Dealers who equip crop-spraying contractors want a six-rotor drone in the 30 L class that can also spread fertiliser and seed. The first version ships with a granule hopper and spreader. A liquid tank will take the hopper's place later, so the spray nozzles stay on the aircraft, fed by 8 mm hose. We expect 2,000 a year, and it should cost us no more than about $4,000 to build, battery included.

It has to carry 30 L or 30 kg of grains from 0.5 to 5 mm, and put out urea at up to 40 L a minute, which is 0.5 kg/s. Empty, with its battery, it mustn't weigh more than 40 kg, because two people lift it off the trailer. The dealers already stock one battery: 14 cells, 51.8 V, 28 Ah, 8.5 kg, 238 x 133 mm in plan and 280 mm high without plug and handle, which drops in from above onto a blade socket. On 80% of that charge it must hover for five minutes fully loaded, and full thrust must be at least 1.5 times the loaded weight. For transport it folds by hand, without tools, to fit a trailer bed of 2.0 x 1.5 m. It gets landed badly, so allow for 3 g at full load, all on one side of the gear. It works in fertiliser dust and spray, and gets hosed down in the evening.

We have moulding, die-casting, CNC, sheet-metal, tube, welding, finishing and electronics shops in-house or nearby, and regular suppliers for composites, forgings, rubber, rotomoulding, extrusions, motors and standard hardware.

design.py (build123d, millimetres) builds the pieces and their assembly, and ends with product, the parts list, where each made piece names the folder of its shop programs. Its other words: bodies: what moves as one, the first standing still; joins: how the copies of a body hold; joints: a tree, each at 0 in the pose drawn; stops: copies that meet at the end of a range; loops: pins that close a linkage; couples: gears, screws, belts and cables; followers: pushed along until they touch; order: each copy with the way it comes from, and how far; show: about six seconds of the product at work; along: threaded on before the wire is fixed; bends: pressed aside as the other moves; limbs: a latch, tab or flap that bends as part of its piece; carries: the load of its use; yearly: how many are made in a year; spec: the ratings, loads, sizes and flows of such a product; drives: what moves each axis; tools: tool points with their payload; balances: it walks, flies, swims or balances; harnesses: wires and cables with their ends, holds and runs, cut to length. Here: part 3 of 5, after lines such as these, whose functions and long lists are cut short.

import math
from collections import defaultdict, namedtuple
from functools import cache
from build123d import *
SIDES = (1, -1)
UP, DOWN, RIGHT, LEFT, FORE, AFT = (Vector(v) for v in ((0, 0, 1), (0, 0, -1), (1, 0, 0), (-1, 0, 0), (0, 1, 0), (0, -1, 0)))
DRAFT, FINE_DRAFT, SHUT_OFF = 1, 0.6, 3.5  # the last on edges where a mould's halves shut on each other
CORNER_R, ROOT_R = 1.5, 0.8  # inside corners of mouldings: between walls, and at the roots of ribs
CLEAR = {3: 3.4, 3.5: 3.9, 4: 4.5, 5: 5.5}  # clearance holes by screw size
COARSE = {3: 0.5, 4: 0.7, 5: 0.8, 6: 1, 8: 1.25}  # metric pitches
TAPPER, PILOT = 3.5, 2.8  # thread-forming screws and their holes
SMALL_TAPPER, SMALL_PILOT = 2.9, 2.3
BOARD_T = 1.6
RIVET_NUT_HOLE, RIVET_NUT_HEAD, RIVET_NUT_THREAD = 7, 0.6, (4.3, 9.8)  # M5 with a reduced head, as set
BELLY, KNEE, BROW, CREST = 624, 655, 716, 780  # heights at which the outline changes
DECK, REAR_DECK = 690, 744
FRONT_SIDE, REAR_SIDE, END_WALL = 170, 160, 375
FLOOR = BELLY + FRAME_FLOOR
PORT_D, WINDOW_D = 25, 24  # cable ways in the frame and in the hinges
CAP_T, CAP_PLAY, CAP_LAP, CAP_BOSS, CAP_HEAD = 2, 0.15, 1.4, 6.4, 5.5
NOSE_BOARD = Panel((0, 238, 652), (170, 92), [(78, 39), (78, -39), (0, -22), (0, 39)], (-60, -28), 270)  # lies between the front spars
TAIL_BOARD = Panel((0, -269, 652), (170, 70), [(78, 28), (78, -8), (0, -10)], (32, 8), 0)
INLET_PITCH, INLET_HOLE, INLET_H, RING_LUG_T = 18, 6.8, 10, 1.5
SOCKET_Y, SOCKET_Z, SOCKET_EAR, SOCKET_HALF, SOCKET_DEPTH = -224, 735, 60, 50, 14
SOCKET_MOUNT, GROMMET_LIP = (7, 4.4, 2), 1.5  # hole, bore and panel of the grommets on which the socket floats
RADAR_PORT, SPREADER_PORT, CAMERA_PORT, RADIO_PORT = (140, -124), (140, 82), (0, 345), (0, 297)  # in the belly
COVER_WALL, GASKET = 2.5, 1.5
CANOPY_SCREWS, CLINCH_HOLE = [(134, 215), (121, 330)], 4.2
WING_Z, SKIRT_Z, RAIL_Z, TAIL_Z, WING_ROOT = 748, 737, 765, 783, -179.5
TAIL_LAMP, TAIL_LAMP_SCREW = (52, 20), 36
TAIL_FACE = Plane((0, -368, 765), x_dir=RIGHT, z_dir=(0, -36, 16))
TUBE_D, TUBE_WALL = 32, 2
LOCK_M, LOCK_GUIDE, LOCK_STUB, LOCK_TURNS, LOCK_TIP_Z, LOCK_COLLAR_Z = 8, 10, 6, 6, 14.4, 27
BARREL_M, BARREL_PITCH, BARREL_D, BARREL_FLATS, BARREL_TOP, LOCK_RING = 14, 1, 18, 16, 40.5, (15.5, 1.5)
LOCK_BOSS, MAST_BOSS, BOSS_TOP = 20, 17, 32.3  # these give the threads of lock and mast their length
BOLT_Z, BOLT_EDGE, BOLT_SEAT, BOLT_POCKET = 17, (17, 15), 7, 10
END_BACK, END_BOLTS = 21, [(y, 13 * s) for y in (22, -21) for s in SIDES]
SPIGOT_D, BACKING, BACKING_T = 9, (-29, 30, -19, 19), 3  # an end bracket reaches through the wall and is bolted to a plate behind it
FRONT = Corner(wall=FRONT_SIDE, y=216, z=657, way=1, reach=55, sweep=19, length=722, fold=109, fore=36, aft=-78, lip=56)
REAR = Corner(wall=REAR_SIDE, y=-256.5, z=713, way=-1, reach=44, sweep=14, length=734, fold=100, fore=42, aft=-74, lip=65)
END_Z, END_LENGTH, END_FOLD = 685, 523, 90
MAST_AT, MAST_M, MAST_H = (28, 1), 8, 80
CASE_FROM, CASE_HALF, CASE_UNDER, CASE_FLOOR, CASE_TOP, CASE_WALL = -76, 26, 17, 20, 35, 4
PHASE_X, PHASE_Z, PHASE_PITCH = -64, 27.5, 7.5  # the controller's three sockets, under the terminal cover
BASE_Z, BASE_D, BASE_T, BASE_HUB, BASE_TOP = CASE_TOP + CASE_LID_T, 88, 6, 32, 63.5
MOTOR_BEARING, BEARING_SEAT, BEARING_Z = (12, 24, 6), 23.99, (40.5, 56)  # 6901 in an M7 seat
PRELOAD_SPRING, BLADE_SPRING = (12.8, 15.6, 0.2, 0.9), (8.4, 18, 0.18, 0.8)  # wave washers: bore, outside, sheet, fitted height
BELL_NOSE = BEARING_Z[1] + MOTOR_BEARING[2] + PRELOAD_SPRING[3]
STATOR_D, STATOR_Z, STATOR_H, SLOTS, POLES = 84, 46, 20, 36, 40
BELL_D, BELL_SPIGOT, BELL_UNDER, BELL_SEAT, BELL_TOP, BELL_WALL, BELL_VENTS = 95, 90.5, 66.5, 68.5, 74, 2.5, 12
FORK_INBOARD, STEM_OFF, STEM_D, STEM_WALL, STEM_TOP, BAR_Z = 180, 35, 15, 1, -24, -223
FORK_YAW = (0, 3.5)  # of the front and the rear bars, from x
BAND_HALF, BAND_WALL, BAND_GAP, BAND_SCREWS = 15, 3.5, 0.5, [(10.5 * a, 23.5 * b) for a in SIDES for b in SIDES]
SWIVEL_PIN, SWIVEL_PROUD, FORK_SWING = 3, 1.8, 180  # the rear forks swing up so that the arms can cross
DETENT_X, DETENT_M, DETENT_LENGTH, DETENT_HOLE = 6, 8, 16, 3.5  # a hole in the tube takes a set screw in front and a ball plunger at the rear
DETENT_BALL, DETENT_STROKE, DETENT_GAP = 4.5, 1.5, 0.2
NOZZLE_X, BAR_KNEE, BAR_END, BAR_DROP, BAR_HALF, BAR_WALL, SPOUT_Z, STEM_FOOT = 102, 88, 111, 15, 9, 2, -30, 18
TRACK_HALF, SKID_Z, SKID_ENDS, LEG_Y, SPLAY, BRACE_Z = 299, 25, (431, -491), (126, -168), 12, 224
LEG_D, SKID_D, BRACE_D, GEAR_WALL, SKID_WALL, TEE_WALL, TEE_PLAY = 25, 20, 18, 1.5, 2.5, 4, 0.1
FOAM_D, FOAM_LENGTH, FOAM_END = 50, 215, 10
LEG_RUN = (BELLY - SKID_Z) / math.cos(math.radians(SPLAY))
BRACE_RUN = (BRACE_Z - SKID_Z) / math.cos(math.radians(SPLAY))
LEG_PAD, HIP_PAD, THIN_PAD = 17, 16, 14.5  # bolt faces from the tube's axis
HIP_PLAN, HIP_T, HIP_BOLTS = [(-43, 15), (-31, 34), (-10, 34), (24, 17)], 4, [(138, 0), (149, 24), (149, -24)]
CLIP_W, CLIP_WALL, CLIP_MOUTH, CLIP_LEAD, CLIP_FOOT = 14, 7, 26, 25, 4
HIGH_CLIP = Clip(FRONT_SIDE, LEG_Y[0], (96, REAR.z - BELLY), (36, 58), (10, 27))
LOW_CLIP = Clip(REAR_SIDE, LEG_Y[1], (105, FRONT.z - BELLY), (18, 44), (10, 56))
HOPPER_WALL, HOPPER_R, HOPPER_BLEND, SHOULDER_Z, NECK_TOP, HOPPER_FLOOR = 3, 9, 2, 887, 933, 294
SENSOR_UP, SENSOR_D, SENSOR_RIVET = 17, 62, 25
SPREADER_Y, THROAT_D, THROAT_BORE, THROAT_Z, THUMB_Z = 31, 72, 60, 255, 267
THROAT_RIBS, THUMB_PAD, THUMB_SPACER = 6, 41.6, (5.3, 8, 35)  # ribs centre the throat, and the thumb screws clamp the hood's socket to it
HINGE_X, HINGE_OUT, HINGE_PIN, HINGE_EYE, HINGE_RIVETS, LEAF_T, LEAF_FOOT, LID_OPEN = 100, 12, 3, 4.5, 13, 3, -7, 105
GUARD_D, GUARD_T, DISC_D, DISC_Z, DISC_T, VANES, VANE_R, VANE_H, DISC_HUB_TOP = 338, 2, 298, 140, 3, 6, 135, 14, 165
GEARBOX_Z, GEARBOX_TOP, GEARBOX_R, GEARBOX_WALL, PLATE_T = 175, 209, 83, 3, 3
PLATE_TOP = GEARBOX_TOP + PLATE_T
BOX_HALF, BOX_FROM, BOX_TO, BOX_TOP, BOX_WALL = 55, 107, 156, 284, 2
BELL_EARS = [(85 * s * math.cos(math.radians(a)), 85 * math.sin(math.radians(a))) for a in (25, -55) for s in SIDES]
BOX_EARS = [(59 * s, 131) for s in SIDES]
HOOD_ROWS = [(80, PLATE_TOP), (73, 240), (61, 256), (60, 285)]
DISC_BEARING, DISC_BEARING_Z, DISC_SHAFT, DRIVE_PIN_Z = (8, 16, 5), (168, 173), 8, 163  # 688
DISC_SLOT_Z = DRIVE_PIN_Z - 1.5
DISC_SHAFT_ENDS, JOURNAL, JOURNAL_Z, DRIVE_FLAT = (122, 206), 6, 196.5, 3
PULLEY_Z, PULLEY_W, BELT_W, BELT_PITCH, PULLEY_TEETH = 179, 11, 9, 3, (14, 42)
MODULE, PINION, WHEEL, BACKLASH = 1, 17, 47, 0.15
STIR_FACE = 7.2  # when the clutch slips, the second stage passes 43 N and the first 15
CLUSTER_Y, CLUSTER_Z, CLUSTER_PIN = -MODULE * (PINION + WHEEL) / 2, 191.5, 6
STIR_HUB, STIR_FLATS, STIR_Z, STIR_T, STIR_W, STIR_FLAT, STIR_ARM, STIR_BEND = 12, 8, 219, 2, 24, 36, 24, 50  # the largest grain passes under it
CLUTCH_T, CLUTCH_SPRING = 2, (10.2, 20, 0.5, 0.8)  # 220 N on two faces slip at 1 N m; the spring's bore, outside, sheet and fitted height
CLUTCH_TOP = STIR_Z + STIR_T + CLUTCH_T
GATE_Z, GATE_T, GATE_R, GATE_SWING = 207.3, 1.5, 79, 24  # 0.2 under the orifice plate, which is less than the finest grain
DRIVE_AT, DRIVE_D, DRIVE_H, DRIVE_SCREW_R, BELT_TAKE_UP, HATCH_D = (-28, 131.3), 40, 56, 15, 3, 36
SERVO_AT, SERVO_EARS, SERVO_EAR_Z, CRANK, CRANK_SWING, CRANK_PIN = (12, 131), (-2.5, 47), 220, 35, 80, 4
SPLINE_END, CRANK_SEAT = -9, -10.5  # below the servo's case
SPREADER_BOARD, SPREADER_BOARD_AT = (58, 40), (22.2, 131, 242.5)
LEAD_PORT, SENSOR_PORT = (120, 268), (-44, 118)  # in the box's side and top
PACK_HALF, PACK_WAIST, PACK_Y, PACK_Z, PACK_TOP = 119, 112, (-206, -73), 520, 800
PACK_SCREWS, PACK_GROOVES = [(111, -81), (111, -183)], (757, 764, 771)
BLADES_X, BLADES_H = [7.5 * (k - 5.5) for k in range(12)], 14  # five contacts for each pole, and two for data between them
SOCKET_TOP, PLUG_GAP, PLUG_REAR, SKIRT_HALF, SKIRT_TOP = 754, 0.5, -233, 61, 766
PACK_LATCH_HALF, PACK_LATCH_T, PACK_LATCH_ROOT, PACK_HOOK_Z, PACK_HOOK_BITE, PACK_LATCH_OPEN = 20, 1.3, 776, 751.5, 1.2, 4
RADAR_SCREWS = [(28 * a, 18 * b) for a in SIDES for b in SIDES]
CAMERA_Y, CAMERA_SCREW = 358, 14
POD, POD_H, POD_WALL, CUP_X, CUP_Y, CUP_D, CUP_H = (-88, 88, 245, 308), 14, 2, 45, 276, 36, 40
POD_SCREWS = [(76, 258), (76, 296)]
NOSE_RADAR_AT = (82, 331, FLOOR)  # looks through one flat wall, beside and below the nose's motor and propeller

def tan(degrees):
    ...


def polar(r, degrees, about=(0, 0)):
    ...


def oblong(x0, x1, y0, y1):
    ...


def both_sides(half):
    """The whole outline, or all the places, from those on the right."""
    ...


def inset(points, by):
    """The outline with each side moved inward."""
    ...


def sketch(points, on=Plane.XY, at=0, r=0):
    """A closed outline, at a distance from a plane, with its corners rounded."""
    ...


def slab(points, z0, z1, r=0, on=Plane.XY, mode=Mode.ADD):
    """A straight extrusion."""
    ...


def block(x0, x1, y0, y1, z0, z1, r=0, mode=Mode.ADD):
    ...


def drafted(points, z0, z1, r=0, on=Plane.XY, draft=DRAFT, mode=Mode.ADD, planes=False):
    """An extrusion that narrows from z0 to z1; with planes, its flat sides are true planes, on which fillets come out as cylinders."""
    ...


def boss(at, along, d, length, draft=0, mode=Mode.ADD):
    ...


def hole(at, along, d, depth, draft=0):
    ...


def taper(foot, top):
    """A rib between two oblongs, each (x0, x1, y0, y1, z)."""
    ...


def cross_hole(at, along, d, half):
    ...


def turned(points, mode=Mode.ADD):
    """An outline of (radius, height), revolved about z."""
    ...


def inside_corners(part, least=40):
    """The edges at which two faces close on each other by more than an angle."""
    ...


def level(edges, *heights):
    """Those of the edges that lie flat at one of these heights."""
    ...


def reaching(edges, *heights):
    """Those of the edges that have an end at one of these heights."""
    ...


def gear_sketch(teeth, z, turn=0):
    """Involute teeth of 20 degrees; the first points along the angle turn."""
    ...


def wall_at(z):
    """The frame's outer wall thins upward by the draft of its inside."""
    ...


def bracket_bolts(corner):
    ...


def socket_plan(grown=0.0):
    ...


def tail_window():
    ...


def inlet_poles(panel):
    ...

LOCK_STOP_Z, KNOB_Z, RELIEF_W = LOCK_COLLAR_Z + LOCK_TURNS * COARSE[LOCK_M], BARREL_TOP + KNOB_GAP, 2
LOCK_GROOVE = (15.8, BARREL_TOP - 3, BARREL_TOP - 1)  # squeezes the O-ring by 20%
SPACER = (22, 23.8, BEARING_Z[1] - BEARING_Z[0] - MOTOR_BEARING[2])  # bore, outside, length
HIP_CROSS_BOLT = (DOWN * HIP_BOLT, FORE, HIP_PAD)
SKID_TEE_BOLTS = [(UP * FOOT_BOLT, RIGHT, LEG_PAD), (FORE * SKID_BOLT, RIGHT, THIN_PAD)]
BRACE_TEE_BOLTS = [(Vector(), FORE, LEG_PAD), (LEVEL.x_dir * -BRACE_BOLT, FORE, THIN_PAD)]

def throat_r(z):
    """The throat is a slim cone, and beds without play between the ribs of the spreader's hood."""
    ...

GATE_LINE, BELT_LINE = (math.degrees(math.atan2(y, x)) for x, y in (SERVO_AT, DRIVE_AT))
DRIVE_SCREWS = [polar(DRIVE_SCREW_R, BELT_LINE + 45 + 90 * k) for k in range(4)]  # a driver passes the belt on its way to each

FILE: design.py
def hood_moulding():
    """The hopper's throat stands on the ledge of its socket."""
    (foot, _), _, _, (rim, top) = HOOD_ROWS
    seat, ledge = THROAT_D / 2 + 1, THROAT_Z - 3
    with BuildPart() as hood:
        turned([(GEARBOX_R, PLATE_TOP), (GEARBOX_R, PLATE_TOP + 3), (foot - 0.7, PLATE_TOP + 3), *HOOD_ROWS[1:], (seat + 1.3, top), (seat + 0.3, top - 1), (seat, THROAT_Z), (THROAT_BORE / 2, THROAT_Z),
                (THROAT_BORE / 2, ledge), (seat + 3.6, ledge), (seat + 4, top - 3), (rim - 4, top - 3), *((r - 3.8, z - 1) for r, z in HOOD_ROWS[2:0:-1]), (foot - 3.2, PLATE_TOP)])
        fillet(hood.edges().filter_by(GeomType.CIRCLE).group_by(Axis.Z)[-1].sort_by(SortBy.RADIUS)[-1], 3)
        fillet(level(inside_corners(hood.part), PLATE_TOP + 3, top - 3), CORNER_R)
        fillet(level(inside_corners(hood.part), THROAT_Z), ROOT_R)
        for count, start, off, half in ((THROAT_RIBS, 90, 0, 1.2), (2, 0, RIVET_NUT_HEAD + 0.05, 5)):  # ribs for the throat, pads for its nuts
            with PolarLocations(0, count, start_angle=start):
                foot, knee, tip = ((r, seat + 0.6, -w, w, z) for r, w, z in ((throat_r(THROAT_Z) + off, half + 0.3, THROAT_Z), (throat_r(top - 5) + off, half, top - 5), (seat + 0.4, half - 0.1, top - 2)))
                add([taper(foot, knee), taper(knee, tip)])
        with PolarLocations(0, 2):
            add(taper(*((seat + 2, THUMB_PAD + (z - THUMB_Z - 3) * tan(FINE_DRAFT), -half, half, z) for half, z in ((5.5, ledge), (6, top - 3)))))
        fillet(reaching(inside_corners(hood.part), ledge), ROOT_R)
        for x, y in BELL_EARS:
            boss((x, y, PLATE_TOP), UP, 12, 3)
            hole((x, y, PLATE_TOP), UP, CLEAR[TAPPER], 3)
    return hood.part


def make_spreader_hood():
    with BuildPart() as hood:
        add(hood_moulding())
        cross_hole((0, 0, THUMB_Z), RIGHT, CLEAR[5], GEARBOX_R)
        for s in SIDES:
            hole((s * (THUMB_PAD + 5), 0, THUMB_Z), RIGHT * s, THUMB_SPACER[1] + 0.2, GEARBOX_R)
    return hood.part


def box_body(wall=0.0):
    with BuildPart() as body:
        drafted(inset(oblong(-BOX_HALF, BOX_HALF, BOX_FROM, BOX_TO), wall), PLATE_TOP, BOX_TOP - wall, 6 - wall, draft=FINE_DRAFT)
        fillet(body.edges().group_by(Axis.Z)[-1], 3 - wall)
    return body.part


def make_motor_box():
    with BuildPart() as box:
        add(box_body())
        block(-BOX_EARS[0][0] - 6, BOX_EARS[0][0] + 6, BOX_EARS[0][1] - 7, BOX_EARS[0][1] + 7, PLATE_TOP, PLATE_TOP + 3, 6)
        add(box_body(BOX_WALL), mode=Mode.SUBTRACT)
        for x, y in BOX_EARS:
            hole((x, y, PLATE_TOP), UP, CLEAR[TAPPER], 3)
        hole((BOX_HALF, *LEAD_PORT), LEFT, 8, 3)
        hole((*SENSOR_PORT, BOX_TOP), DOWN, 6, BOX_WALL)
    return box.part


DISC_SHAFT_ROWS = [(0, DISC_SHAFT_ENDS[0]), (3.2, DISC_SHAFT_ENDS[0]), (4, DISC_SHAFT_ENDS[0] + 0.8), (4, GEARBOX_Z + GEARBOX_WALL), (5.2, GEARBOX_Z + GEARBOX_WALL), (5.2, PULLEY_Z), (4, PULLEY_Z),
                   (4, JOURNAL_Z - 0.3), (3.7, JOURNAL_Z), (JOURNAL / 2, JOURNAL_Z), (JOURNAL / 2, DISC_SHAFT_ENDS[1] - 0.5), (JOURNAL / 2 - 0.5, DISC_SHAFT_ENDS[1]), (0, DISC_SHAFT_ENDS[1])]


def make_disc_shaft():
    """M8 for the wing nut below, a cross pin that drives the disc, and a flat for pulley and pinion."""
    with BuildPart() as shaft:
        turned(DISC_SHAFT_ROWS)
        block(DRIVE_FLAT, 6, -6, 6, PULLEY_Z, JOURNAL_Z, mode=Mode.SUBTRACT)
        cross_hole((0, 0, DRIVE_PIN_Z), RIGHT, 3, 6)
    return shaft.part


def flatted_bore(d, flat, z0, z1):
    with BuildPart() as bore:
        boss((0, 0, z0), UP, d, z1 - z0)
        block(flat, d, -d, d, z0, z1, mode=Mode.SUBTRACT)
    return bore.part


def make_pinion():
    z0, z1 = PULLEY_Z + PULLEY_W, JOURNAL_Z - 0.3
    with BuildPart() as gear:
        extrude(gear_sketch(PINION, z0, -90), z1 - z0, dir=UP)
        add(flatted_bore(DISC_SHAFT - 0.06, DRIVE_FLAT, z0, z1), mode=Mode.SUBTRACT)
    return gear.part


def cluster_moulding():
    with BuildPart() as gear:
        extrude(gear_sketch(WHEEL, CLUSTER_Z, -90), 4.5, dir=UP)
        boss((0, 0, CLUSTER_Z), UP, 11, GATE_Z - 0.4 - CLUSTER_Z, DRAFT)
        extrude(gear_sketch(PINION, CLUSTER_Z + 4.5, 90), 7.8, dir=UP)
        turned([(11, CLUSTER_Z + 4.5), (11.3, CLUSTER_Z + 2.5), (18.7, CLUSTER_Z + 2.5), (19, CLUSTER_Z + 4.5)], Mode.SUBTRACT)
        hole((0, 0, CLUSTER_Z), UP, CLUSTER_PIN - 0.4, 20, -FINE_DRAFT)
    return gear.part


def make_cluster_gear():
    with BuildPart() as gear:
        add(cluster_moulding())
        hole((0, 0, CLUSTER_Z), UP, CLUSTER_PIN + 0.1, 20)
    return gear.part


def make_stirrer_gear():
    """Rides on the disc shaft's journal; two flats on its hub drive the clutch plates, between which the stirrer can slip."""
    z0, width, top, pilot = JOURNAL_Z + 0.2, STIR_FACE, CLUTCH_TOP + CLUTCH_SPRING[3], CLUTCH_SPRING[0] / 2 - 0.1
    with BuildPart() as gear:
        extrude(gear_sketch(WHEEL, z0, 90), width, dir=UP)
        turned([(0, z0 + width), (0, z0 + 2.5), (18.7, z0 + 2.5), (19, z0 + width)], Mode.SUBTRACT)
        turned([(0, z0), (7, z0), (6.8, PLATE_TOP - 8.3), (STIR_HUB / 2 - 0.04, PLATE_TOP - 8.3), (STIR_HUB / 2 - 0.22, CLUTCH_TOP - 0.2), (pilot, CLUTCH_TOP - 0.2), (pilot, top), (0, top)])
        for s in SIDES:
            drafted(oblong(-8, 8, s * (STIR_FLATS / 2 - 0.03), s * 8), STIR_Z - CLUTCH_T, top, draft=-FINE_DRAFT, mode=Mode.SUBTRACT)
        hole((0, 0, z0), UP, JOURNAL + 0.35, DISC_SHAFT_ENDS[1] + 0.5 - z0, FINE_DRAFT)
        hole((0, 0, top), DOWN, PILOT, 15, FINE_DRAFT)
    return gear.part


def make_stirrer():
    """A strip with both ends bent up, on an inner radius of one thickness."""
    with BuildPart() as stirrer:
        with BuildSketch(Plane.XZ):
            centre = (STIR_FLAT, 2 * STIR_T)
            inner, outer = ([polar(r, STIR_BEND * share - 90, centre) for share in (0, 0.5, 1)] for r in (STIR_T, 2 * STIR_T))
            with BuildLine():
                ThreePointArc(*inner)
                ThreePointArc(*outer)
                Polyline(inner[0], (0, STIR_T), (0, 0), outer[0])
                Polyline(inner[2], polar(STIR_ARM, STIR_BEND, inner[2]), polar(STIR_ARM, STIR_BEND, outer[2]), outer[2])
            make_face()
        extrude(amount=STIR_W / 2, both=True)
        mirror(about=Plane.YZ)
        Hole(STIR_HUB / 2)
    return stirrer.part


def make_clutch_plate():
    with BuildPart() as plate:
        with BuildSketch():
            Circle(STIR_W / 2)
            with BuildSketch(mode=Mode.SUBTRACT):
                Circle(STIR_HUB / 2)
                Rectangle(2 * STIR_HUB, STIR_FLATS, mode=Mode.INTERSECT)
        extrude(amount=CLUTCH_T)
    return plate.part


def make_disc_guard():
    with BuildPart() as guard:
        with BuildSketch():
            Circle(GUARD_D / 2)
            Circle(GEARBOX_R - GEARBOX_WALL, mode=Mode.SUBTRACT)
            with Locations(*BELL_EARS):
                Circle(CLEAR[TAPPER] / 2, mode=Mode.SUBTRACT)
        extrude(amount=GUARD_T)
    return guard.part


def make_spreader_disc():
    """Its bore is narrowest at the floor of the drive pin's slot, and leads the shaft in from there up."""
    deck, crown = DISC_Z + DISC_T, DISC_HUB_TOP - 4
    with BuildPart() as disc:
        turned([(4.35, DISC_HUB_TOP), (9, DISC_HUB_TOP), (9.2, crown), (26, crown), (28, deck), (DISC_D / 2, deck), (DISC_D / 2, DISC_Z), (25.3, DISC_Z), (23.3, crown - DISC_T),
                (7.8, crown - DISC_T), (7.5, DISC_Z), (4.35, DISC_Z), (4.1, DISC_SLOT_Z)])
        fillet(inside_corners(disc.part), CORNER_R)
        with PolarLocations(0, VANES):
            add(taper((26, VANE_R + 2, -1.4, 1.4, deck - 0.5), (26, VANE_R - 2, -1.1, 1.1, deck + VANE_H)))
        fillet(inside_corners(disc.part), ROOT_R)
        drafted(oblong(-10, 10, -1.65, 1.65), DISC_HUB_TOP, DISC_SLOT_Z, mode=Mode.SUBTRACT)
    return disc.part

def wing_nut_moulding():
    with BuildPart() as nut:
        slab(both_sides([(34, DISC_Z - 2), (33, 119), (26, 119), (18, 126), (0, 126)]), -3, 3, on=Plane.XZ)
        drafted(oblong(-40, 40, -2.2, 2.2), DISC_Z, 115, mode=Mode.INTERSECT)
        turned([(0, DISC_Z), (35, DISC_Z), (34.7, DISC_Z - 10), (32.5, DISC_Z - 10), (32, DISC_Z - 3), (8, DISC_Z - 3), (7.7, 125), (0, 125)])
        fillet(reaching(inside_corners(nut.part), DISC_Z - 3), CORNER_R)
        hole((0, 0, DISC_Z), DOWN, 6.6, 16, FINE_DRAFT)
    return nut.part


def make_disc_nut():
    with BuildPart() as nut:
        add(wing_nut_moulding())
        hole((0, 0, DISC_Z), DOWN, DISC_SHAFT, 16)
    return nut.part


def make_spreader_board():
    with BuildPart() as board:
        with BuildSketch():
            RectangleRounded(*SPREADER_BOARD, 3)
        extrude(amount=BOARD_T)
        with Locations(*((x - SPREADER_BOARD_AT[0], 0) for x in SERVO_EARS)):
            Hole(3.2 / 2)
    return board.part


# ---------------------------------------------------------------- standard parts
def hexagon(flats):
    return [polar(flats / math.sqrt(3), 60 * k) for k in range(6)]


def ring(bore, outside, length):
    with BuildPart() as piece:
        turned(oblong(bore / 2, outside / 2, 0, length))
    return piece.part


def shank(d, length):
    return [(0, -length), (0.38 * d, -length), (d / 2, 0.12 * d - length), (d / 2, 0)]


@cache
def cap_screw(d, length):
    head, key = {3: (5.5, 2.5), 4: (7, 3), 5: (8.5, 4)}[d]
    with BuildPart() as screw:
        turned([*shank(d, length), (head / 2, 0), (head / 2, 0.9 * d), (0.45 * head, d), (0, d)])
        slab(hexagon(key), 0.45 * d, d, mode=Mode.SUBTRACT)
    return screw.part


@cache
def button_screw(d, length):
    with BuildPart() as screw:
        turned([*shank(d, length), (0.95 * d, 0), (0.95 * d, 0.08 * d), (0.86 * d, 0.22 * d), (0.42 * d, 0.55 * d), (0, 0.55 * d)])
        slab(hexagon(0.62 * d), 0.2 * d, d, mode=Mode.SUBTRACT)
    return screw.part


@cache
def tapping_screw(d, length):
    with BuildPart() as screw:
        turned([(0, -length), (0.1 * d, -length), (d / 2, 0.8 * d - length), (d / 2, 0), (0.95 * d, 0), (0.95 * d, 0.48 * d), (0.63 * d, 0.83 * d), (0, 0.83 * d)])
        with PolarLocations(0, 2, angular_range=180):
            block(-0.45 * d, 0.45 * d, -0.4, 0.4, 0.35 * d, d, mode=Mode.SUBTRACT)
    return screw.part


def make_sunk_tapper():
    d, sink, length = SMALL_TAPPER, (CAP_HEAD - SMALL_TAPPER) / 2, 9.5
    with BuildPart() as screw:
        turned([(0, -length), (0.1 * d, -length), (d / 2, 0.8 * d - length), (d / 2, -sink), (CAP_HEAD / 2, 0), (0, 0)])
        slab(hexagon(2), -1.2, 0, mode=Mode.SUBTRACT)
    return screw.part


@cache
def lock_nut(d):
    flats, body, high = {4: (7, 3.2, 5), 5: (8, 4.7, 6.2)}[d]
    with BuildPart() as nut:
        slab(hexagon(flats), 0, body)
        boss((0, 0, body), UP, 0.94 * flats, high - body, 15)
        Hole(d / 2)
    return nut.part


def blind_rivet(grip):
    with BuildPart() as rivet:
        turned([(0, 0.5), (1.2, 0.5), (1.2, 1.7), (2.7, 1.4), (4.2, 0.6), (4.2, 0), (2, 0), (2, -grip), (2.9, -grip - 1.6), (2.2, -grip - 4), (0, -grip - 4)])
    return rivet.part


def spring_clip(groove, outside, t):
    with BuildPart() as clip:
        add(ring(groove, outside, t))
        slab([(0, 0), polar(outside, 35), polar(outside, -35)], 0, t, mode=Mode.SUBTRACT)
    return clip.part


def dowel(d, length):
    with BuildPart() as pin:
        boss((0, 0, 0), UP, d, length)
        chamfer(pin.edges().filter_by(GeomType.CIRCLE), d / 10)
    return pin.part


def flanged_bush(bore, outside, length, flange):
    with BuildPart() as bush:
        turned([(bore / 2, 1), (flange / 2, 1), (flange / 2, 0), (outside / 2, 0), (outside / 2, 1 - length), (bore / 2, 1 - length)])
    return bush.part


def grommet(seat, bore, panel):
    with BuildPart() as ring_:
        lip, under = seat / 2 + GROMMET_LIP, -panel - GROMMET_LIP
        turned([(bore / 2, GROMMET_LIP), (lip, GROMMET_LIP), (lip, 0), (seat / 2, 0), (seat / 2, -panel), (lip, -panel), (lip, under), (bore / 2, under)])
    return ring_.part


def make_port_grommet():
    """It is slit, and goes round the leads once their plugs are through."""
    with BuildPart() as seal:
        add(grommet(PORT_D, 19, 4))
        turned(oblong(6.5, 10, 0.7, 1.5))
    return seal.part


def o_ring(bore, cord):
    with BuildPart() as seal:
        Torus((bore + cord) / 2, cord / 2)
    return seal.part


def make_clinch_nut():
    with BuildPart() as nut:
        turned([(1.5, -0.9), (CLINCH_HOLE / 2, -0.9), (CLINCH_HOLE / 2, 0), (3.15, 0), (3.15, 1.5), (1.5, 1.5)])
    return nut.part


def make_rivet_nut():
    neck, end = RIVET_NUT_THREAD
    body = RIVET_NUT_HOLE / 2
    with BuildPart() as nut:
        turned([(2.8, RIVET_NUT_HEAD), (3.95, RIVET_NUT_HEAD), (3.95, 0), (body, 0), (body, -HOPPER_WALL - 0.2), (4.7, -HOPPER_WALL - 0.4), (4.7, -neck), (body - 0.05, -neck), (body - 0.05, -end),
                (2.5, -end), (2.5, -neck), (2.8, -neck)])
    return nut.part


def wave_washer(bore, outside, t, high):
    wave = lambda d: Edge.make_spline([(*polar(d / 2, a), (high - t) * math.cos(math.radians(1.5 * a)) ** 2) for a in range(0, 360, 10)], periodic=True)
    with BuildPart() as washer:
        extrude(Face.make_surface_from_curves(wave(bore), wave(outside)), t, dir=UP)
    return washer.part


def disc_spring(bore, outside, t, high):
    with BuildPart() as spring:
        turned([(outside / 2, 0), (outside / 2, t), (bore / 2, high), (bore / 2, high - t)])
    return spring.part


def make_lug_plug():
    with BuildPart() as plug:
        turned([*shank(BARREL_M, 8), (0, 0)])
        block(-5, 5, -0.8, 0.8, -2, 0, mode=Mode.SUBTRACT)
    return plug.part


def make_fork_screw():
    """Its origin is the ring on the cone that meets the hole in the tube."""
    point = DETENT_HOLE / 2 - 1
    with BuildPart() as screw:
        turned([(0, -point), (1, -point), (DETENT_M / 2, (DETENT_M - DETENT_HOLE) / 2), (DETENT_M / 2, DETENT_LENGTH - point), (0, DETENT_LENGTH - point)])
        slab(hexagon(4), DETENT_LENGTH - 5, DETENT_LENGTH, mode=Mode.SUBTRACT)
    return screw.part


def make_plunger_body():
    with BuildPart() as body:
        boss((0, 0, 0), UP, DETENT_M, DETENT_LENGTH)
        chamfer(body.edges().filter_by(GeomType.CIRCLE), 0.6)
        hole((0, 0, 0), UP, DETENT_BALL + 0.1, 10)
        block(-5, 5, -0.6, 0.6, DETENT_LENGTH - 1.5, DETENT_LENGTH, mode=Mode.SUBTRACT)
    return body.part


def make_plunger_ball():
    with BuildPart() as ball:
        Sphere(DETENT_BALL / 2)
    return ball.part


def thumb_screw(length, head):
    with BuildPart() as screw:
        turned([*shank(5, length), (5, 0), (5, 7.5), (10, 7.5), (10, head), (0, head)])
    return screw.part


def pitch_radius(teeth):
    return teeth * BELT_PITCH / (2 * math.pi)


def pulley(teeth, bore, flat):
    r = pitch_radius(teeth) - 0.4
    with BuildPart() as wheel:
        turned([(0, 0), (r + 2, 0), (r + 2, 0.6), (r, 0.6), (r, PULLEY_W - 0.6), (r + 2, PULLEY_W - 0.6), (r + 2, PULLEY_W), (0, PULLEY_W)])
        add(flatted_bore(bore, flat, 0, PULLEY_W), mode=Mode.SUBTRACT)
    return wheel.part


def make_belt():
    small, large = (pitch_radius(teeth) - 0.4 for teeth in PULLEY_TEETH)
    spread = math.degrees(math.acos((large - small) / math.hypot(*DRIVE_AT)))
    with BuildPart() as belt:
        for grown, mode in ((1.3, Mode.ADD), (0, Mode.SUBTRACT)):
            with BuildSketch(Plane.XY.offset(PULLEY_Z + (PULLEY_W - BELT_W) / 2)):
                with BuildLine():
                    far = ThreePointArc(*(polar(small + grown, BELT_LINE + a, DRIVE_AT) for a in (-spread, 0, spread)))
                    near = ThreePointArc(*(polar(large + grown, BELT_LINE + a) for a in (-spread, 180, spread)))
                    Line(far @ 0, near @ 0)
                    Line(far @ 1, near @ 1)
                make_face()
            extrude(amount=BELT_W, mode=mode)
    return belt.part


# ---------------------------------------------------------------- bought units
def make_stator():
    """Laminations on an aluminium spider, with a coil on each tooth."""
    top = STATOR_Z + STATOR_H
    with BuildPart() as stator:
        turned([(BASE_HUB / 2, STATOR_Z), (29, STATOR_Z), (29, top), (25, top), (25, STATOR_Z + 4), (19, STATOR_Z + 4), (19, top - 4), (BASE_HUB / 2, top - 4)])
        with PolarLocations(0, SLOTS):
            block(28.5, 40, -2.2, 2.2, STATOR_Z - 2, top + 2)
            block(40, STATOR_D / 2 - 0.1, -2.8, 2.8, STATOR_Z, top)
    return stator.part


def make_magnet_ring():
    with BuildPart() as rotor:
        turned(oblong(BELL_SPIGOT / 2, BELL_D / 2, STATOR_Z - 2, BELL_SEAT))
        with PolarLocations(0, POLES):
            block(STATOR_D / 2 + 0.5, BELL_SPIGOT / 2 + 0.3, -2.7, 2.7, STATOR_Z, STATOR_Z + STATOR_H)
    return rotor.part


def make_speed_controller():
    """Potted; its nose reaches down into the clamp with the leads on one side and the navigation lamp on the other."""
    with BuildPart() as controller:
        block(-64, 28, -20, 20, CASE_FLOOR, CASE_FLOOR + 4, 3)
        block(-18, 28, -20, 20, CASE_FLOOR, CASE_TOP - 1, 3)
        block(PHASE_X - 7, PHASE_X, -13, 13, CASE_FLOOR, CASE_TOP - 1, 1)
        block(11, 23, -6.5, 6.5, -8, CASE_FLOOR, 2)
        boss((23, 0, 0), RIGHT, 10, 2.5, 20)
    return controller.part


def make_nozzle_body():
    with BuildPart() as body:
        turned([(0, 7), (5, 7), (5, 0), (7.5, 0), (7.5, -20), (6.5, -21), (6.5, -38), (0, -38)])
        boss((0, 0, -12), RIGHT, 14, 14)
        boss((13, 0, -12), RIGHT, 23, 11, 12)  # diaphragm check valve
        cross_hole((0, 0, 0), UP, 5, 40)
    return body.part


def make_nozzle_cap():
    with BuildPart() as cap:
        turned([(6.5, -29), (10, -29), (12, -32), (12, -41), (9, -44), (5, -44), (4, -50), (0.8, -50), (0.8, -38), (6.5, -38)])
        with PolarLocations(0, 2):
            slab([(10, -31), (17, -35), (17, -41), (10, -42)], -2, 2, on=Plane.XZ)
    return cap.part


def make_battery_case():
    with BuildPart() as case:
        block(-PACK_WAIST, PACK_WAIST, *PACK_Y, PACK_Z + 24, DECK, 10)
        loft([sketch(oblong(x - PACK_WAIST, PACK_WAIST - x, PACK_Y[0] + y, PACK_Y[1] - y), at=z, r=10) for x, y, z in ((14, 7, PACK_Z), (0, 0, PACK_Z + 24))], ruled=True)  # leads it between the ribs
        block(-PACK_HALF, PACK_HALF, *PACK_Y, DECK, WING_Z, 8)
    return case.part


def make_battery_band():
    """Its plug stops short of the socket's face, so that only the ledges carry the pack."""
    face, skirt = SOCKET_TOP + PLUG_GAP, WING_Z + 1
    with BuildPart() as band:
        block(-PACK_HALF, PACK_HALF, *PACK_Y, WING_Z, PACK_TOP - 4, 8)
        slab([(PACK_Y[0], PACK_TOP - 20), (PACK_Y[0] + 15, PACK_TOP - 4), (PACK_Y[0], PACK_TOP - 4)], -PACK_HALF, PACK_HALF, on=Plane.YZ, mode=Mode.SUBTRACT)
        with Locations(*((s * 87, PACK_Y[0], z) for s in SIDES for z in PACK_GROOVES)):
            block(-20, 20, 0, 1, -1, 1, mode=Mode.SUBTRACT)
        block(-SKIRT_HALF, SKIRT_HALF, PLUG_REAR - 4, PACK_Y[0] + 5, skirt, SKIRT_TOP, 3)
        block(-PACK_LATCH_HALF - 1, PACK_LATCH_HALF + 1, PLUG_REAR - 4, SOCKET_Y, skirt, SKIRT_TOP, mode=Mode.SUBTRACT)
        block(-SOCKET_HALF - 5, SOCKET_HALF + 5, PLUG_REAR, PACK_Y[0] + 5, face, PACK_TOP - 20, 3)
        drafted(socket_plan(0.3), face, skirt, 2, draft=-20, mode=Mode.SUBTRACT)
        with Locations(*((x, SOCKET_Y) for x in BLADES_X)):
            block(-0.75, 0.75, -4.5, 4.5, face, face + BLADES_H + 1, mode=Mode.SUBTRACT)
            drafted(oblong(-0.75, 0.75, -4.5, 4.5), face + 2.5, face, draft=-30, mode=Mode.SUBTRACT)
    return band.part


def make_battery_latch():
    """Snaps into the socket's groove as the pack goes down; a finger pulls it back."""
    inner, outer, tip, foot, top = PLUG_REAR - 1, PLUG_REAR - 1 - PACK_LATCH_T, SOCKET_Y - SOCKET_DEPTH / 2 + PACK_HOOK_BITE, PACK_HOOK_Z - 2.8, PACK_LATCH_ROOT + 4
    with BuildPart() as latch:
        slab([(PLUG_REAR, top), (PLUG_REAR, PACK_LATCH_ROOT), (inner, PACK_LATCH_ROOT), (inner, PACK_HOOK_Z), (tip, PACK_HOOK_Z), (tip, PACK_HOOK_Z - 0.4), (tip - 1.4, foot), (outer, foot),
              (outer, foot + 8), (outer - 4, foot + 10), (outer - 4, foot + 12), (outer, foot + 11), (outer, top)], -PACK_LATCH_HALF, PACK_LATCH_HALF, on=Plane.YZ)
    return latch.part


def make_battery_top():
    with BuildPart() as top:
        block(-PACK_HALF, PACK_HALF, PACK_Y[0] + 15, PACK_Y[1], PACK_TOP - 4, PACK_TOP, 8)
        hood = [(PACK_Y[0] + 15, PACK_TOP), (PACK_Y[0] + 2, PACK_TOP), (SOCKET_Y - 6, PACK_TOP - 14), (SOCKET_Y - 6, PACK_TOP - 20), (PACK_Y[0], PACK_TOP - 20), (PACK_Y[0] + 15, PACK_TOP - 4)]
        slab(hood, -SOCKET_HALF - 2, SOCKET_HALF + 2, on=Plane.YZ)
        with Locations(*both_sides(PACK_SCREWS)):  # the heads of its screws, each in a well
            hole((0, 0, PACK_TOP), DOWN, 8, 2.5)
            boss((0, 0, PACK_TOP - 2.5), UP, 5.5, 2, 10)
            slab(hexagon(2.5), PACK_TOP - 2, PACK_TOP, mode=Mode.SUBTRACT)
    return top.part


def make_battery_handle():
    with BuildPart() as handle:
        for s in SIDES:
            block(s * 74, s * 103, -144, -112, PACK_TOP, PACK_TOP + 11, 4)
        block(-80, 80, -140, -116, PACK_TOP + 7, PACK_TOP + 14, 3)
    return handle.part


def make_battery_gauge():
    with BuildPart() as gauge:
        block(-38, 38, -102, -79, PACK_TOP, PACK_TOP + 2, 3)
        boss((26, -90, PACK_TOP), UP, 12, 3.5)
        with Locations((-10, -90)), GridLocations(11, 0, 4, 1):
            block(-4, 4, -2, 2, PACK_TOP, PACK_TOP + 2.6)
    return gauge.part


def make_battery_socket():
    top, hook, rear = SOCKET_TOP - SOCKET_Z, PACK_HOOK_Z - SOCKET_Z, -SOCKET_DEPTH / 2
    with BuildPart() as socket:
        block(-SOCKET_HALF, SOCKET_HALF, rear, -rear, -13, top, 2)
        block(-PACK_LATCH_HALF - 1, PACK_LATCH_HALF + 1, rear, rear + PACK_HOOK_BITE + 0.3, hook - 3, hook + 0.2, mode=Mode.SUBTRACT)
        block(-SOCKET_EAR - 7, SOCKET_EAR + 7, -6.5, 6.5, 0, SOCKET_MOUNT[2], 3)
        with Locations(*both_sides([(SOCKET_EAR, 0)])):
            Hole(SOCKET_MOUNT[0] / 2)
        with Locations(*((x, 0) for x in BLADES_X)):
            block(-0.75, 0.75, -4, 4, top, top + BLADES_H - 2)
            add(taper((-0.75, 0.75, -4, 4, top + BLADES_H - 2), (-0.2, 0.2, -3, 3, top + BLADES_H)))
    return socket.part


def make_power_terminal():
    """Two tapped brass posts with a barrier between them; they are soldered into the board with its other parts."""
    with BuildPart() as block_:
        block(-INLET_PITCH / 2 - 7, INLET_PITCH / 2 + 7, -7, 7, 0, INLET_H, 1)
        block(-1, 1, -7, 7, INLET_H, INLET_H + 6)
        for s in SIDES:
            boss((s * INLET_PITCH / 2, 0, 0), DOWN, INLET_HOLE - 0.3, BOARD_T + 1)
            hole((s * INLET_PITCH / 2, 0, INLET_H), DOWN, 6, INLET_H - 1)
    return block_.part


def make_flight_controller():
    with BuildPart() as unit:
        block(-26, 26, -36, 36, 0, 22, 5)
        chamfer(unit.edges().group_by(Axis.Z)[-1], 2)
    return unit.part


def make_power_module():
    with BuildPart() as unit:
        block(-17, 17, -27, 27, 0, 15, 3)
        with GridLocations(6, 0, 5, 1):
            block(-1, 1, -22, 22, 13, 15, mode=Mode.SUBTRACT)
    return unit.part


def make_nose_radar():
    with BuildPart() as unit:
        block(-35, 35, -9, 9, 0, 38, 4)
    return unit.part


def make_ground_radar():
    with BuildPart() as unit:
        block(-45, 45, -26, 26, -52, -20, 8)
        fillet(unit.edges().group_by(Axis.Z)[0], 5)
        block(-52, 52, -28, 28, -26, 0, 6)
        for x, y in RADAR_SCREWS:
            hole((x, y, 0), DOWN, 3, 8)
    return unit.part


def make_camera():
    with BuildPart() as unit:
        block(-24, 24, -20, 14, -24, 0, 4)
        boss((0, 14, -12), FORE, 16, 7, 10)
        for s in SIDES:
            boss((s * 33, -8, -12), FORE, 22, 26)
            hole((s * CAMERA_SCREW, 0, 0), DOWN, 3, 7)
    return unit.part


def make_headlamp():
    with BuildPart() as lens:
        boss((0, 0, 0), UP, 18, 3, 30)
    return lens.part


def make_receiver():
    with BuildPart() as unit:
        block(-54, 54, CUP_Y - 20, RADIO_PORT[1] + 8, -10, 0, 4)
        for s in SIDES:
            boss((s * CUP_X, CUP_Y, -10), DOWN, 10, 25, 2)
    return unit.part


def make_antenna_mast():
    with BuildPart() as mast:
        turned([(0, -MAST_M), (MAST_M / 2, -MAST_M), (MAST_M / 2, 0), (6, 0), (13, 1), (13, 6), (8, 9), (8, 38), (11, 40), (11, 48), (9, 50), (9, MAST_H - 2), (7, MAST_H), (0, MAST_H)])
    return mast.part


def make_tail_lamp():
    with BuildPart() as lamp:
        block(-42, 42, -11, 9, -12, -TAIL_SKIN, 3)
        slab(inset(tail_window(), 0.3), -4, 1, 4)
        for s in SIDES:
            hole((s * TAIL_LAMP_SCREW, 0, -TAIL_SKIN), DOWN, 3, 7)
    return lamp.part


TAIL_SKIN = COVER_WALL * (0.75 * -TAIL_FACE.z_dir.Y + TAIL_FACE.z_dir.Z)


def make_belly_socket():
    with BuildPart() as socket:
        slab(hexagon(11), 0, 3)
        boss((0, 0, -10), UP, 8, 19)
    return socket.part


def make_socket_nut():
    with BuildPart() as nut:
        slab(hexagon(11), 0, 2.5)
        Hole(8 / 2)
    return nut.part


def make_disc_motor():
    with BuildPart() as motor:
        turned([(2.55, -2), (6.95, -2), (6.95, 0), (DRIVE_D / 2, 0), (DRIVE_D / 2, DRIVE_H - 1), (DRIVE_D / 2 - 1, DRIVE_H), (0, DRIVE_H), (0, 30), (2.55, 30)])
        with Locations(*DRIVE_SCREWS):
            hole((0, 0, 0), UP, 3, 7)
    return motor.part


def make_disc_motor_shaft():
    low = PULLEY_Z - PLATE_TOP
    with BuildPart() as shaft:
        boss((0, 0, low), UP, 5, 29.9 - low)
        block(2, 3, -3, 3, low, low + PULLEY_W, mode=Mode.SUBTRACT)
    return shaft.part


def make_gate_servo():
    """Stands on its head: the output points down through the orifice plate."""
    ear = SERVO_EAR_Z - PLATE_TOP
    with BuildPart() as servo:
        block(-10, 30.4, -10, 10, 0, 26, 1.5)
        block(-17, 37.5, -9, 9, ear, ear + 2.5, 1.5)
        boss((0, 0, 0), DOWN, 13, 1.6)
        hole((0, 0, -2), UP, 6.1, 10)
        for x in SERVO_EARS:
            hole((x - SERVO_AT[0], 0, ear), UP, CLEAR[3], 3)
    return servo.part


def make_servo_shaft():
    with BuildPart() as shaft:
        add(flatted_bore(6, 2.5, SPLINE_END, 7.9))
        hole((0, 0, SPLINE_END), UP, 3, 9)
    return shaft.part


def make_servo_crank():
    top = GATE_Z - 0.5 - PLATE_TOP
    with BuildPart() as crank:
        with BuildSketch(Plane.XY.offset(top)), Locations((CRANK / 2, 0)):
            SlotCenterToCenter(CRANK, 10)
        extrude(amount=CRANK_SEAT - top)
        add(flatted_bore(6.02, 2.51, SPLINE_END, top), mode=Mode.SUBTRACT)
        hole((0, 0, SPLINE_END), DOWN, CLEAR[3], 3)
        boss((CRANK, 0, top), UP, CRANK_PIN, GATE_T + 0.5)
    return crank.part


def make_empty_sensor():
    with BuildPart() as sensor:
        turned([(0, 0), (SENSOR_D / 2, 0), (SENSOR_D / 2, LEAF_T), (19, LEAF_T), (18, 15), (16, 17), (0, 17)])
        boss((0, 15, 10), FORE, 8, 20, 2)
        with Locations(*both_sides([(SENSOR_RIVET, 0)])):
            Hole(4.1 / 2)
    return sensor.part


# ---------------------------------------------------------------- places, bodies and order of assembly
PLACES, BODIES = defaultdict(list), defaultdict(list, frame=[])
JOINS, JOINTS, STOPS, FOLLOWERS, DRIVES = [], [], [], [], []
HOME, SPREADER = Location(), Pos(0, SPREADER_Y)
LYING = Plane(origin=(0, 0, 0), x_dir=DOWN, z_dir=RIGHT).location  # lays a piece's z along x


def spot(frame, *point):
    return Plane(frame).from_local_coords(point)


def heading(frame, way):
    return spot(frame, *way) - frame.position


def seat(point, way=UP, frame=HOME):
    """The place of a screw or nut whose z points along way."""
    return frame * Plane(Vector(point), z_dir=way).location


def put(steps, piece, places, body="frame", way=None, travel=60):
    """Places copies of a piece as one step of the order, from their own +z unless told otherwise, and gives their names."""
    places = places if isinstance(places, list) else [places]
    names = [f"{piece}-{len(PLACES[piece]) + k + 1}" for k in range(len(places))]
    PLACES[piece] += places
    BODIES[body] += names
    steps.append({"put": list(names), "from": heading(places[0], UP) if way is None else way, "travel": travel})
    return names if len(names) > 1 else names[0]


def also(steps, piece, places, body="frame"):
    """A further part of the bought unit that the last step put."""
    extra = []
    names = put(extra, piece, places, body)
    steps[-1]["put"] += extra[0]["put"]
    return names


def put_group(steps, name, own, way, travel):
    steps += [{"group": name, "steps": own}, {"put": ["@" + name], "from": way, "travel": travel}]


def join(how, first, *others):
    JOINS.extend([other, first, how] for other in others)


def hinge(name, on, moves, at, axis, **more):
    JOINTS.append({"name": name, "type": "hinge", "on": on, "moves": moves, "at": at, "axis": axis, **more})


def cross_bolt(steps, frame, at, way, face):
    put(steps, "Leg bolt" if face > THIN_PAD else "Tee bolt", seat(at + way * face, way, frame))
    put(steps, "Nut M4", seat(at - way * face, -way, frame), travel=15)


def leg_frame(s, y):
    return Pos(s * TRACK_HALF, y, SKID_Z) * Rot(0, 0, 90 - 90 * s) * Rot(0, -SPLAY, 0)


def fit_gear_side(steps, s):
    own = []
    skid = put(own, "Skid", Plane((s * TRACK_HALF, 0, SKID_Z), x_dir=heading(leg_frame(s, 0), UP), z_dir=FORE).location)
    for y, end, e in zip(LEG_Y, SKID_ENDS, SIDES):
        leg = leg_frame(s, y)
        foot, hip = leg * Rot(0, 0, 90 - 90 * s * e), leg * Pos(0, 0, LEG_RUN)
        put(own, "Skid tee", foot, way=FORE * e, travel=380)
        join("glue", skid, put(own, "Skid sleeve", seat((s * TRACK_HALF, end - e * FOAM_LENGTH, SKID_Z), FORE * e), travel=220))
        put(own, "Leg", leg)
        put(own, "Leg socket", hip, travel=70)
        for frame, bolt in [*((foot, bolt) for bolt in SKID_TEE_BOLTS), (hip, HIP_CROSS_BOLT)]:
            cross_bolt(own, frame, *bolt)
    put_group(steps, "right gear" if s > 0 else "left gear", own, RIGHT * s, 80)


def fit_landing_gear(steps):
    fit_gear_side(steps, 1)
    put(steps, "Brace", [Pos(0, y, BRACE_Z) * LYING for y in LEG_Y], way=LEFT)
    fit_gear_side(steps, -1)
    for knee in (leg_frame(s, y) * Pos(0, 0, BRACE_RUN) for s in SIDES for y in LEG_Y):
        for hand, way in (("Left", AFT), ("Right", FORE)):
            put(steps, f"{hand} brace shell", knee, way=heading(knee, way), travel=30)
        for bolt in BRACE_TEE_BOLTS:
            cross_bolt(steps, knee, *bolt)
    brace = Pos(0, LEG_Y[1], BRACE_Z)
    join("clamp", "Brace-2", put(steps, "Radar saddle", brace))
    put(steps, "Ground radar", brace * Pos(0, 0, -BRACE_D / 2), way=DOWN)
    put(steps, "Screw M3x10", [brace * Pos(x, y, BAND_GAP + BAND_WALL - BRACE_D / 2) for x, y in RADAR_SCREWS])


def bracket_frame(corner, s):
    return Plane((s * corner.wall, corner.y, corner.z), x_dir=RIGHT * s, z_dir=UP * s * corner.way).location


Arm = namedtuple("Arm", "name root motor length fold tube hand blades side corner")


def side_arm(name, corner, s, tube, hand, blades):
    root = bracket_frame(corner, s) * Pos(corner.reach, 0) * Rot(0, 0, corner.sweep)
    return Arm(name, root, Plane(spot(root, corner.length, 0), x_dir=heading(root, RIGHT), z_dir=UP).location, corner.length, corner.fold, tube, hand, blades, s, corner)


def end_arm(name, s, hand, blades):
    root = Plane((0, s * (END_WALL + END_BACK), END_Z), x_dir=FORE * s, z_dir=RIGHT * s).location
    return Arm(name, root, Plane(spot(root, END_LENGTH, 0), x_dir=FORE * s, z_dir=UP).location, END_LENGTH, END_FOLD, "End tube", hand, blades, s, None)


ARMS = [  # the last two numbers are the hand and the blades' heading
    end_arm("nose", 1, 1, 2),
    side_arm("front right", FRONT, 1, "Front tube", -1, 106),
    side_arm("rear right", REAR, 1, "Rear tube", 1, 71),
    end_arm("tail", -1, -1, -2),
    side_arm("rear left", REAR, -1, "Rear tube", 1, 106),
    side_arm("front left", FRONT, -1, "Front tube", -1, 77),
]


def fit_bracket(steps, corner, piece, s):
    """With the two bolts that have nuts; the other two go into the spars."""
    frame = bracket_frame(corner, s)
    bolts = [spot(frame, 0, y, z) for y, z in bracket_bolts(corner) if y < 0]
    put(steps, piece, frame, way=RIGHT * s)
    put(steps, "Screw M5x20", [seat(p + RIGHT * s * BOLT_SEAT, RIGHT * s) for p in bolts], travel=80)
    put(steps, "Washer M5", [seat(p + LEFT * s * (wall_at(p.Z) + 0.02), LEFT * s) for p in bolts], travel=11)
    put(steps, "Nut M5", [seat(p + LEFT * s * (wall_at(p.Z) + 1.02), LEFT * s) for p in bolts], travel=10)


def fit_body(steps):
    put(steps, "Body frame", HOME)
    hips = [p for y in LEG_Y for p in both_sides([(x, y + v) for x, v in HIP_BOLTS])]
    put(steps, "Screw M5x16", [seat((x, y, BELLY - HIP_T), DOWN) for x, y in hips], travel=100)
    put(steps, "Nut M5", [Pos(x, y, FLOOR) for x, y in hips], travel=15)
    for s in SIDES:
        for clip, piece in ((HIGH_CLIP, "High clip"), (LOW_CLIP, "Low clip")):
            put(steps, piece, Plane((s * clip.wall, clip.y, BELLY), x_dir=RIGHT * s, z_dir=AFT * s).location, way=RIGHT * s)
            put(steps, "Screw M4x14", [seat((s * (clip.wall + CLIP_FOOT), clip.y, BELLY + z), RIGHT * s) for z in clip.screws], travel=20)
            put(steps, "Nut M4", [seat((s * (clip.wall - wall_at(BELLY + z)), clip.y, BELLY + z), LEFT * s) for z in clip.screws], travel=7)
    for arm in ARMS[::3]:
        put(steps, "End bracket", arm.root, way=heading(arm.root, RIGHT))
        put(steps, "Backing plate", arm.root * Pos(-END_BACK - wall_at(END_Z), 0) * Rot(0, 0, -FINE_DRAFT) * Plane((0, 0, 0), x_dir=FORE, z_dir=LEFT).location, travel=20)
        for piece, back in (("Washer M5", BACKING_T + 0.02), ("Screw M5x12", BACKING_T + 1.02)):
            put(steps, piece, [seat((-END_BACK - wall_at(END_Z + y) - back, y, z), LEFT, arm.root) for y, z in END_BOLTS], travel=20)


def fit_electronics(steps):
    put(steps, "Belly grommet", seat((*RADAR_PORT, BELLY), DOWN), travel=15)
    put(steps, "Spreader socket", seat((*SPREADER_PORT, BELLY), DOWN), travel=20)
    put(steps, "Socket nut", Pos(*SPREADER_PORT, FLOOR))
    camera = Pos(0, CAMERA_Y, BELLY)
    put(steps, "Camera", camera, way=DOWN)
    also(steps, "Headlamp", [seat((s * 33, 18, -12), FORE, camera) for s in SIDES])
    put(steps, "Screw M3x8", [Pos(s * CAMERA_SCREW, CAMERA_Y, FLOOR) for s in SIDES])
    join("glue", "Body frame-1", put(steps, "Receiver", Pos(0, 0, BELLY), way=DOWN))  # on foam tape, which also shuts its port
    put(steps, "Antenna pod", Pos(0, 0, BELLY), way=DOWN)
    put(steps, "Short tapper", [seat((x, y, BELLY - POD_WALL), DOWN) for x, y in both_sides(POD_SCREWS)])
    join("glue", "Body frame-1", put(steps, "Nose radar", Pos(*NOSE_RADAR_AT), travel=140))  # on foam tape
    for piece, panel in (("Nose board", NOSE_BOARD), ("Tail board", TAIL_BOARD)):
        own, top = [], Pos(*panel.at) * Pos(0, 0, BOARD_T)
        join("solder", put(own, piece, Pos(*panel.at)), put(own, "Power terminal", top * Pos(*panel.inlet) * Rot(0, 0, panel.turn)))
        put_group(steps, piece.lower(), own, UP, 140)
        put(steps, "Board screw", [top * Pos(x, y) for x, y in both_sides(panel.holes)])
    own, ears = [], [Pos(s * SOCKET_EAR, SOCKET_Y, SOCKET_Z + SOCKET_MOUNT[2]) for s in SIDES]
    put(own, "Battery socket", Pos(0, SOCKET_Y, SOCKET_Z))
    put(own, "Socket grommet", ears, travel=15)
    put(own, "Socket ferrule", [ear * Pos(0, 0, GROMMET_LIP) for ear in ears], travel=15)
    put_group(steps, "battery socket", own, UP, 60)
    put(steps, "Long tapper", [ear * Pos(0, 0, GROMMET_LIP + 1) for ear in ears])
    put(steps, "Terminal screw", [Pos(*panel.at) * Pos(x, y, BOARD_T + INLET_H + RING_LUG_T) for panel in (NOSE_BOARD, TAIL_BOARD) for x, y in inlet_poles(panel)], travel=20)


def fit_spars(steps):
    for corner, spar, bracket in ((FRONT, "Front spar", "Front bracket"), (REAR, "Rear spar", "Rear bracket")):
        ends = [(corner.y + corner.way * y, corner.z + z) for y, z in bracket_bolts(corner) if y > 0]
        put(steps, spar, [Pos(0, y, z) * LYING for y, z in ends], way=RIGHT, travel=2 * corner.wall + 10)
        for s in SIDES:
            fit_bracket(steps, corner, bracket, s)
            put(steps, "Screw M5x20", [seat((s * (corner.wall + BOLT_SEAT), y, z), RIGHT * s) for y, z in ends], travel=80)


def fit_motor(steps, arm):
    at, fixed, rotor, own, bell_steps = arm.motor, f"{arm.name} arm", f"{arm.name} rotor", [], []
    base, inners = put(own, "Motor base", at, fixed), []

    def press_bearing(z):
        join("press", base, put(own, "Motor bearing", at * Pos(0, 0, z), fixed, DOWN))
        inners.append(also(own, "Motor bearing inner", at * Pos(0, 0, z), rotor))

    press_bearing(BEARING_Z[1])
    stator = put(own, "Stator", at, fixed)
    put(own, "Preload spring", at * Pos(0, 0, BELL_NOSE - PRELOAD_SPRING[3]), rotor)
    bell = put(bell_steps, "Motor bell", Pos(at.position) * Rot(0, 0, arm.blades), rotor)
    magnets = put(bell_steps, "Magnet ring", at, rotor, DOWN)
    shaft = put(bell_steps, "Motor shaft", at, rotor)
    join("glue", base, stator)
    join("glue", bell, magnets)
    put_group(own, f"{arm.name} bell", bell_steps, UP, 50)  # a sleeve in the open seat backs the upper bearing's inner ring
    put(own, "Bearing spacer", at * Pos(0, 0, BEARING_Z[1] - SPACER[2]), fixed, DOWN)
    press_bearing(BEARING_Z[0])  # by both rings at once, with the base clamped by its rim and the shaft's head on the anvil
    join("press", shaft, bell, *inners)
    put(own, "Shaft circlip", at * Pos(0, 0, BEARING_Z[0] - 1.05), rotor, DOWN, 20)
    put(steps, "Bearing retainer", at * Pos(0, 0, BASE_Z), fixed)
    put_group(steps, f"{arm.name} motor", own, UP, 30)
    hinge(rotor, fixed, rotor, spot(at, 0, 0, BEARING_Z[1]), UP * arm.hand)
    DRIVES.append({"joint": rotor, "by": [stator, magnets], "rated": 5.4, "peak": 10, "speed": 4700 * 6})  # hover at full load takes 4.3 N m, full thrust 7.4

def fit_fork(steps, arm, tube):
    swivels, bar_steps, own = arm.corner is REAR, [], []
    body = f"{arm.name} {'fork' if swivels else 'arm'}"
    along = heading(arm.root, RIGHT)
    band = Plane(spot(arm.root, arm.length - FORK_INBOARD, 0), x_dir=along * -arm.side * arm.corner.way, z_dir=UP).location
    stem = Pos(spot(band, 0, STEM_OFF)) * Rot(0, 0, arm.side * FORK_YAW[swivels])
    bar = stem * Pos(0, 0, BAR_Z)
    upper = put(bar_steps, "Fork bar", bar, body)
    join("weld", upper, put(bar_steps, "Fork sole", bar, body, DOWN))  # by ultrasound
    for turn in (0, 180):
        nozzle = bar * Rot(0, 0, turn) * Pos(NOZZLE_X, 0, SPOUT_Z)
        put(bar_steps, "Nozzle body", nozzle, body, DOWN)
        also(bar_steps, "Nozzle cap", nozzle, body)
    saddle = put(own, "Fork saddle", band, body)
    join("glue", put(own, "Fork stem", stem, body, DOWN), saddle, upper)
    put_group(own, f"{arm.name} spray bar", bar_steps, DOWN, 40)
    pin = swivels and put(steps, "Swivel pin", seat((0, TUBE_D / 2 + SWIVEL_PROUD - 10, 0), FORE, band), f"{arm.name} arm")
    put_group(steps, f"{arm.name} fork", own, DOWN, 40)
    cap = put(steps, "Fork cap", band, body)
    put(steps, "Long tapper", [band * Pos(x, y, BAND_WALL) for x, y in BAND_SCREWS], body)
    under, detent = lambda gap: seat((DETENT_X, 0, -TUBE_D / 2 - gap), DOWN, band), f"{arm.name} detent"
    if swivels:
        put(steps, "Plunger body", under(DETENT_GAP), body, travel=20)
        centre = under(math.sqrt(DETENT_BALL**2 - DETENT_HOLE**2) / 2)
        ball = also(steps, "Plunger ball", centre, detent)
        join("press", tube, pin)
        hinge(body, f"{arm.name} arm", body, band.position, heading(band, LEFT), range=[0, FORK_SWING], holds_by=[ball, tube])
        JOINTS.append({"name": detent, "type": "slide", "on": body, "moves": detent, "at": centre.position, "axis": DOWN, "range": [-0.5, DETENT_STROKE - 0.5]})
        FOLLOWERS.append({"joint": detent, "between": [ball, tube], "toward": -1})
        STOPS.extend({"joint": body, "at": end, "between": [saddle, pin]} for end in (0, FORK_SWING))
    else:
        put(steps, "Fork screw", under(0), body, travel=20)


def blades_ahead(arm):
    """The angle from the arm to its first blade, as drawn."""
    out = heading(arm.root, RIGHT)
    return (arm.blades - math.degrees(math.atan2(out.Y, out.X))) % 360


def crosswise(arm):
    return arm.hand * round(90 - blades_ahead(arm) % 180)


def unlocked(arm):
    return {f"{arm.name} lock": UNLOCKED, **({f"{arm.name} fork": FORK_SWING} if arm.corner is REAR else {})}


def stowed(arm):
    """With the rotor crosswise, both blades swing along the arm: outward on the side arms, inward on the others."""
    swing = (90 if blades_ahead(arm) < 180 else -90) * (-1 if arm.corner else 1)
    return {**unlocked(arm), f"{arm.name} blade 1": swing, f"{arm.name} blade 2": -swing}


def ready_to_fold(arm):
    """What moves before an arm folds. A rear arm passes over the front one, which then swings in under it."""
    moves = unlocked(arm)
    if arm.corner is REAR:
        moves[f"{arm.name} rotor"] = crosswise(arm) + PARKED * arm.side * arm.hand
    if arm.corner is FRONT:
        rear = next(other for other in ARMS if other.corner is REAR and other.side == arm.side)
        moves |= {**ready_to_fold(rear), f"{rear.name} fold": rear.fold}
    return moves


def fit_lock(steps, name, at, cup):
    own = []
    barrel = put(own, "Lock barrel", at)
    screw = put(own, "Lock screw", at, name, heading(at, DOWN), 40)
    seal = put(own, "Lock O-ring", at * Pos(0, 0, sum(LOCK_GROOVE[1:]) / 2), travel=15)
    knob = put(own, "Lock knob", at, name, travel=20)
    join("press", screw, knob)
    put_group(steps, name, own, heading(at, UP), 25)
    put(steps, "Lug plug", seat(DOWN * BOSS_TOP, DOWN, at), travel=15)
    JOINTS.append({"name": name, "type": "screw", "on": "frame", "moves": name, "at": spot(at, 0, 0, LOCK_STOP_Z), "axis": heading(at, UP), "pitch": COARSE[LOCK_M], "range": [0, UNLOCKED],
                   "holds_by": [knob, seal]})
    STOPS.extend({"joint": name, "at": end, "between": [screw, other]} for end, other in ((0, cup), (UNLOCKED, barrel)))
    return screw
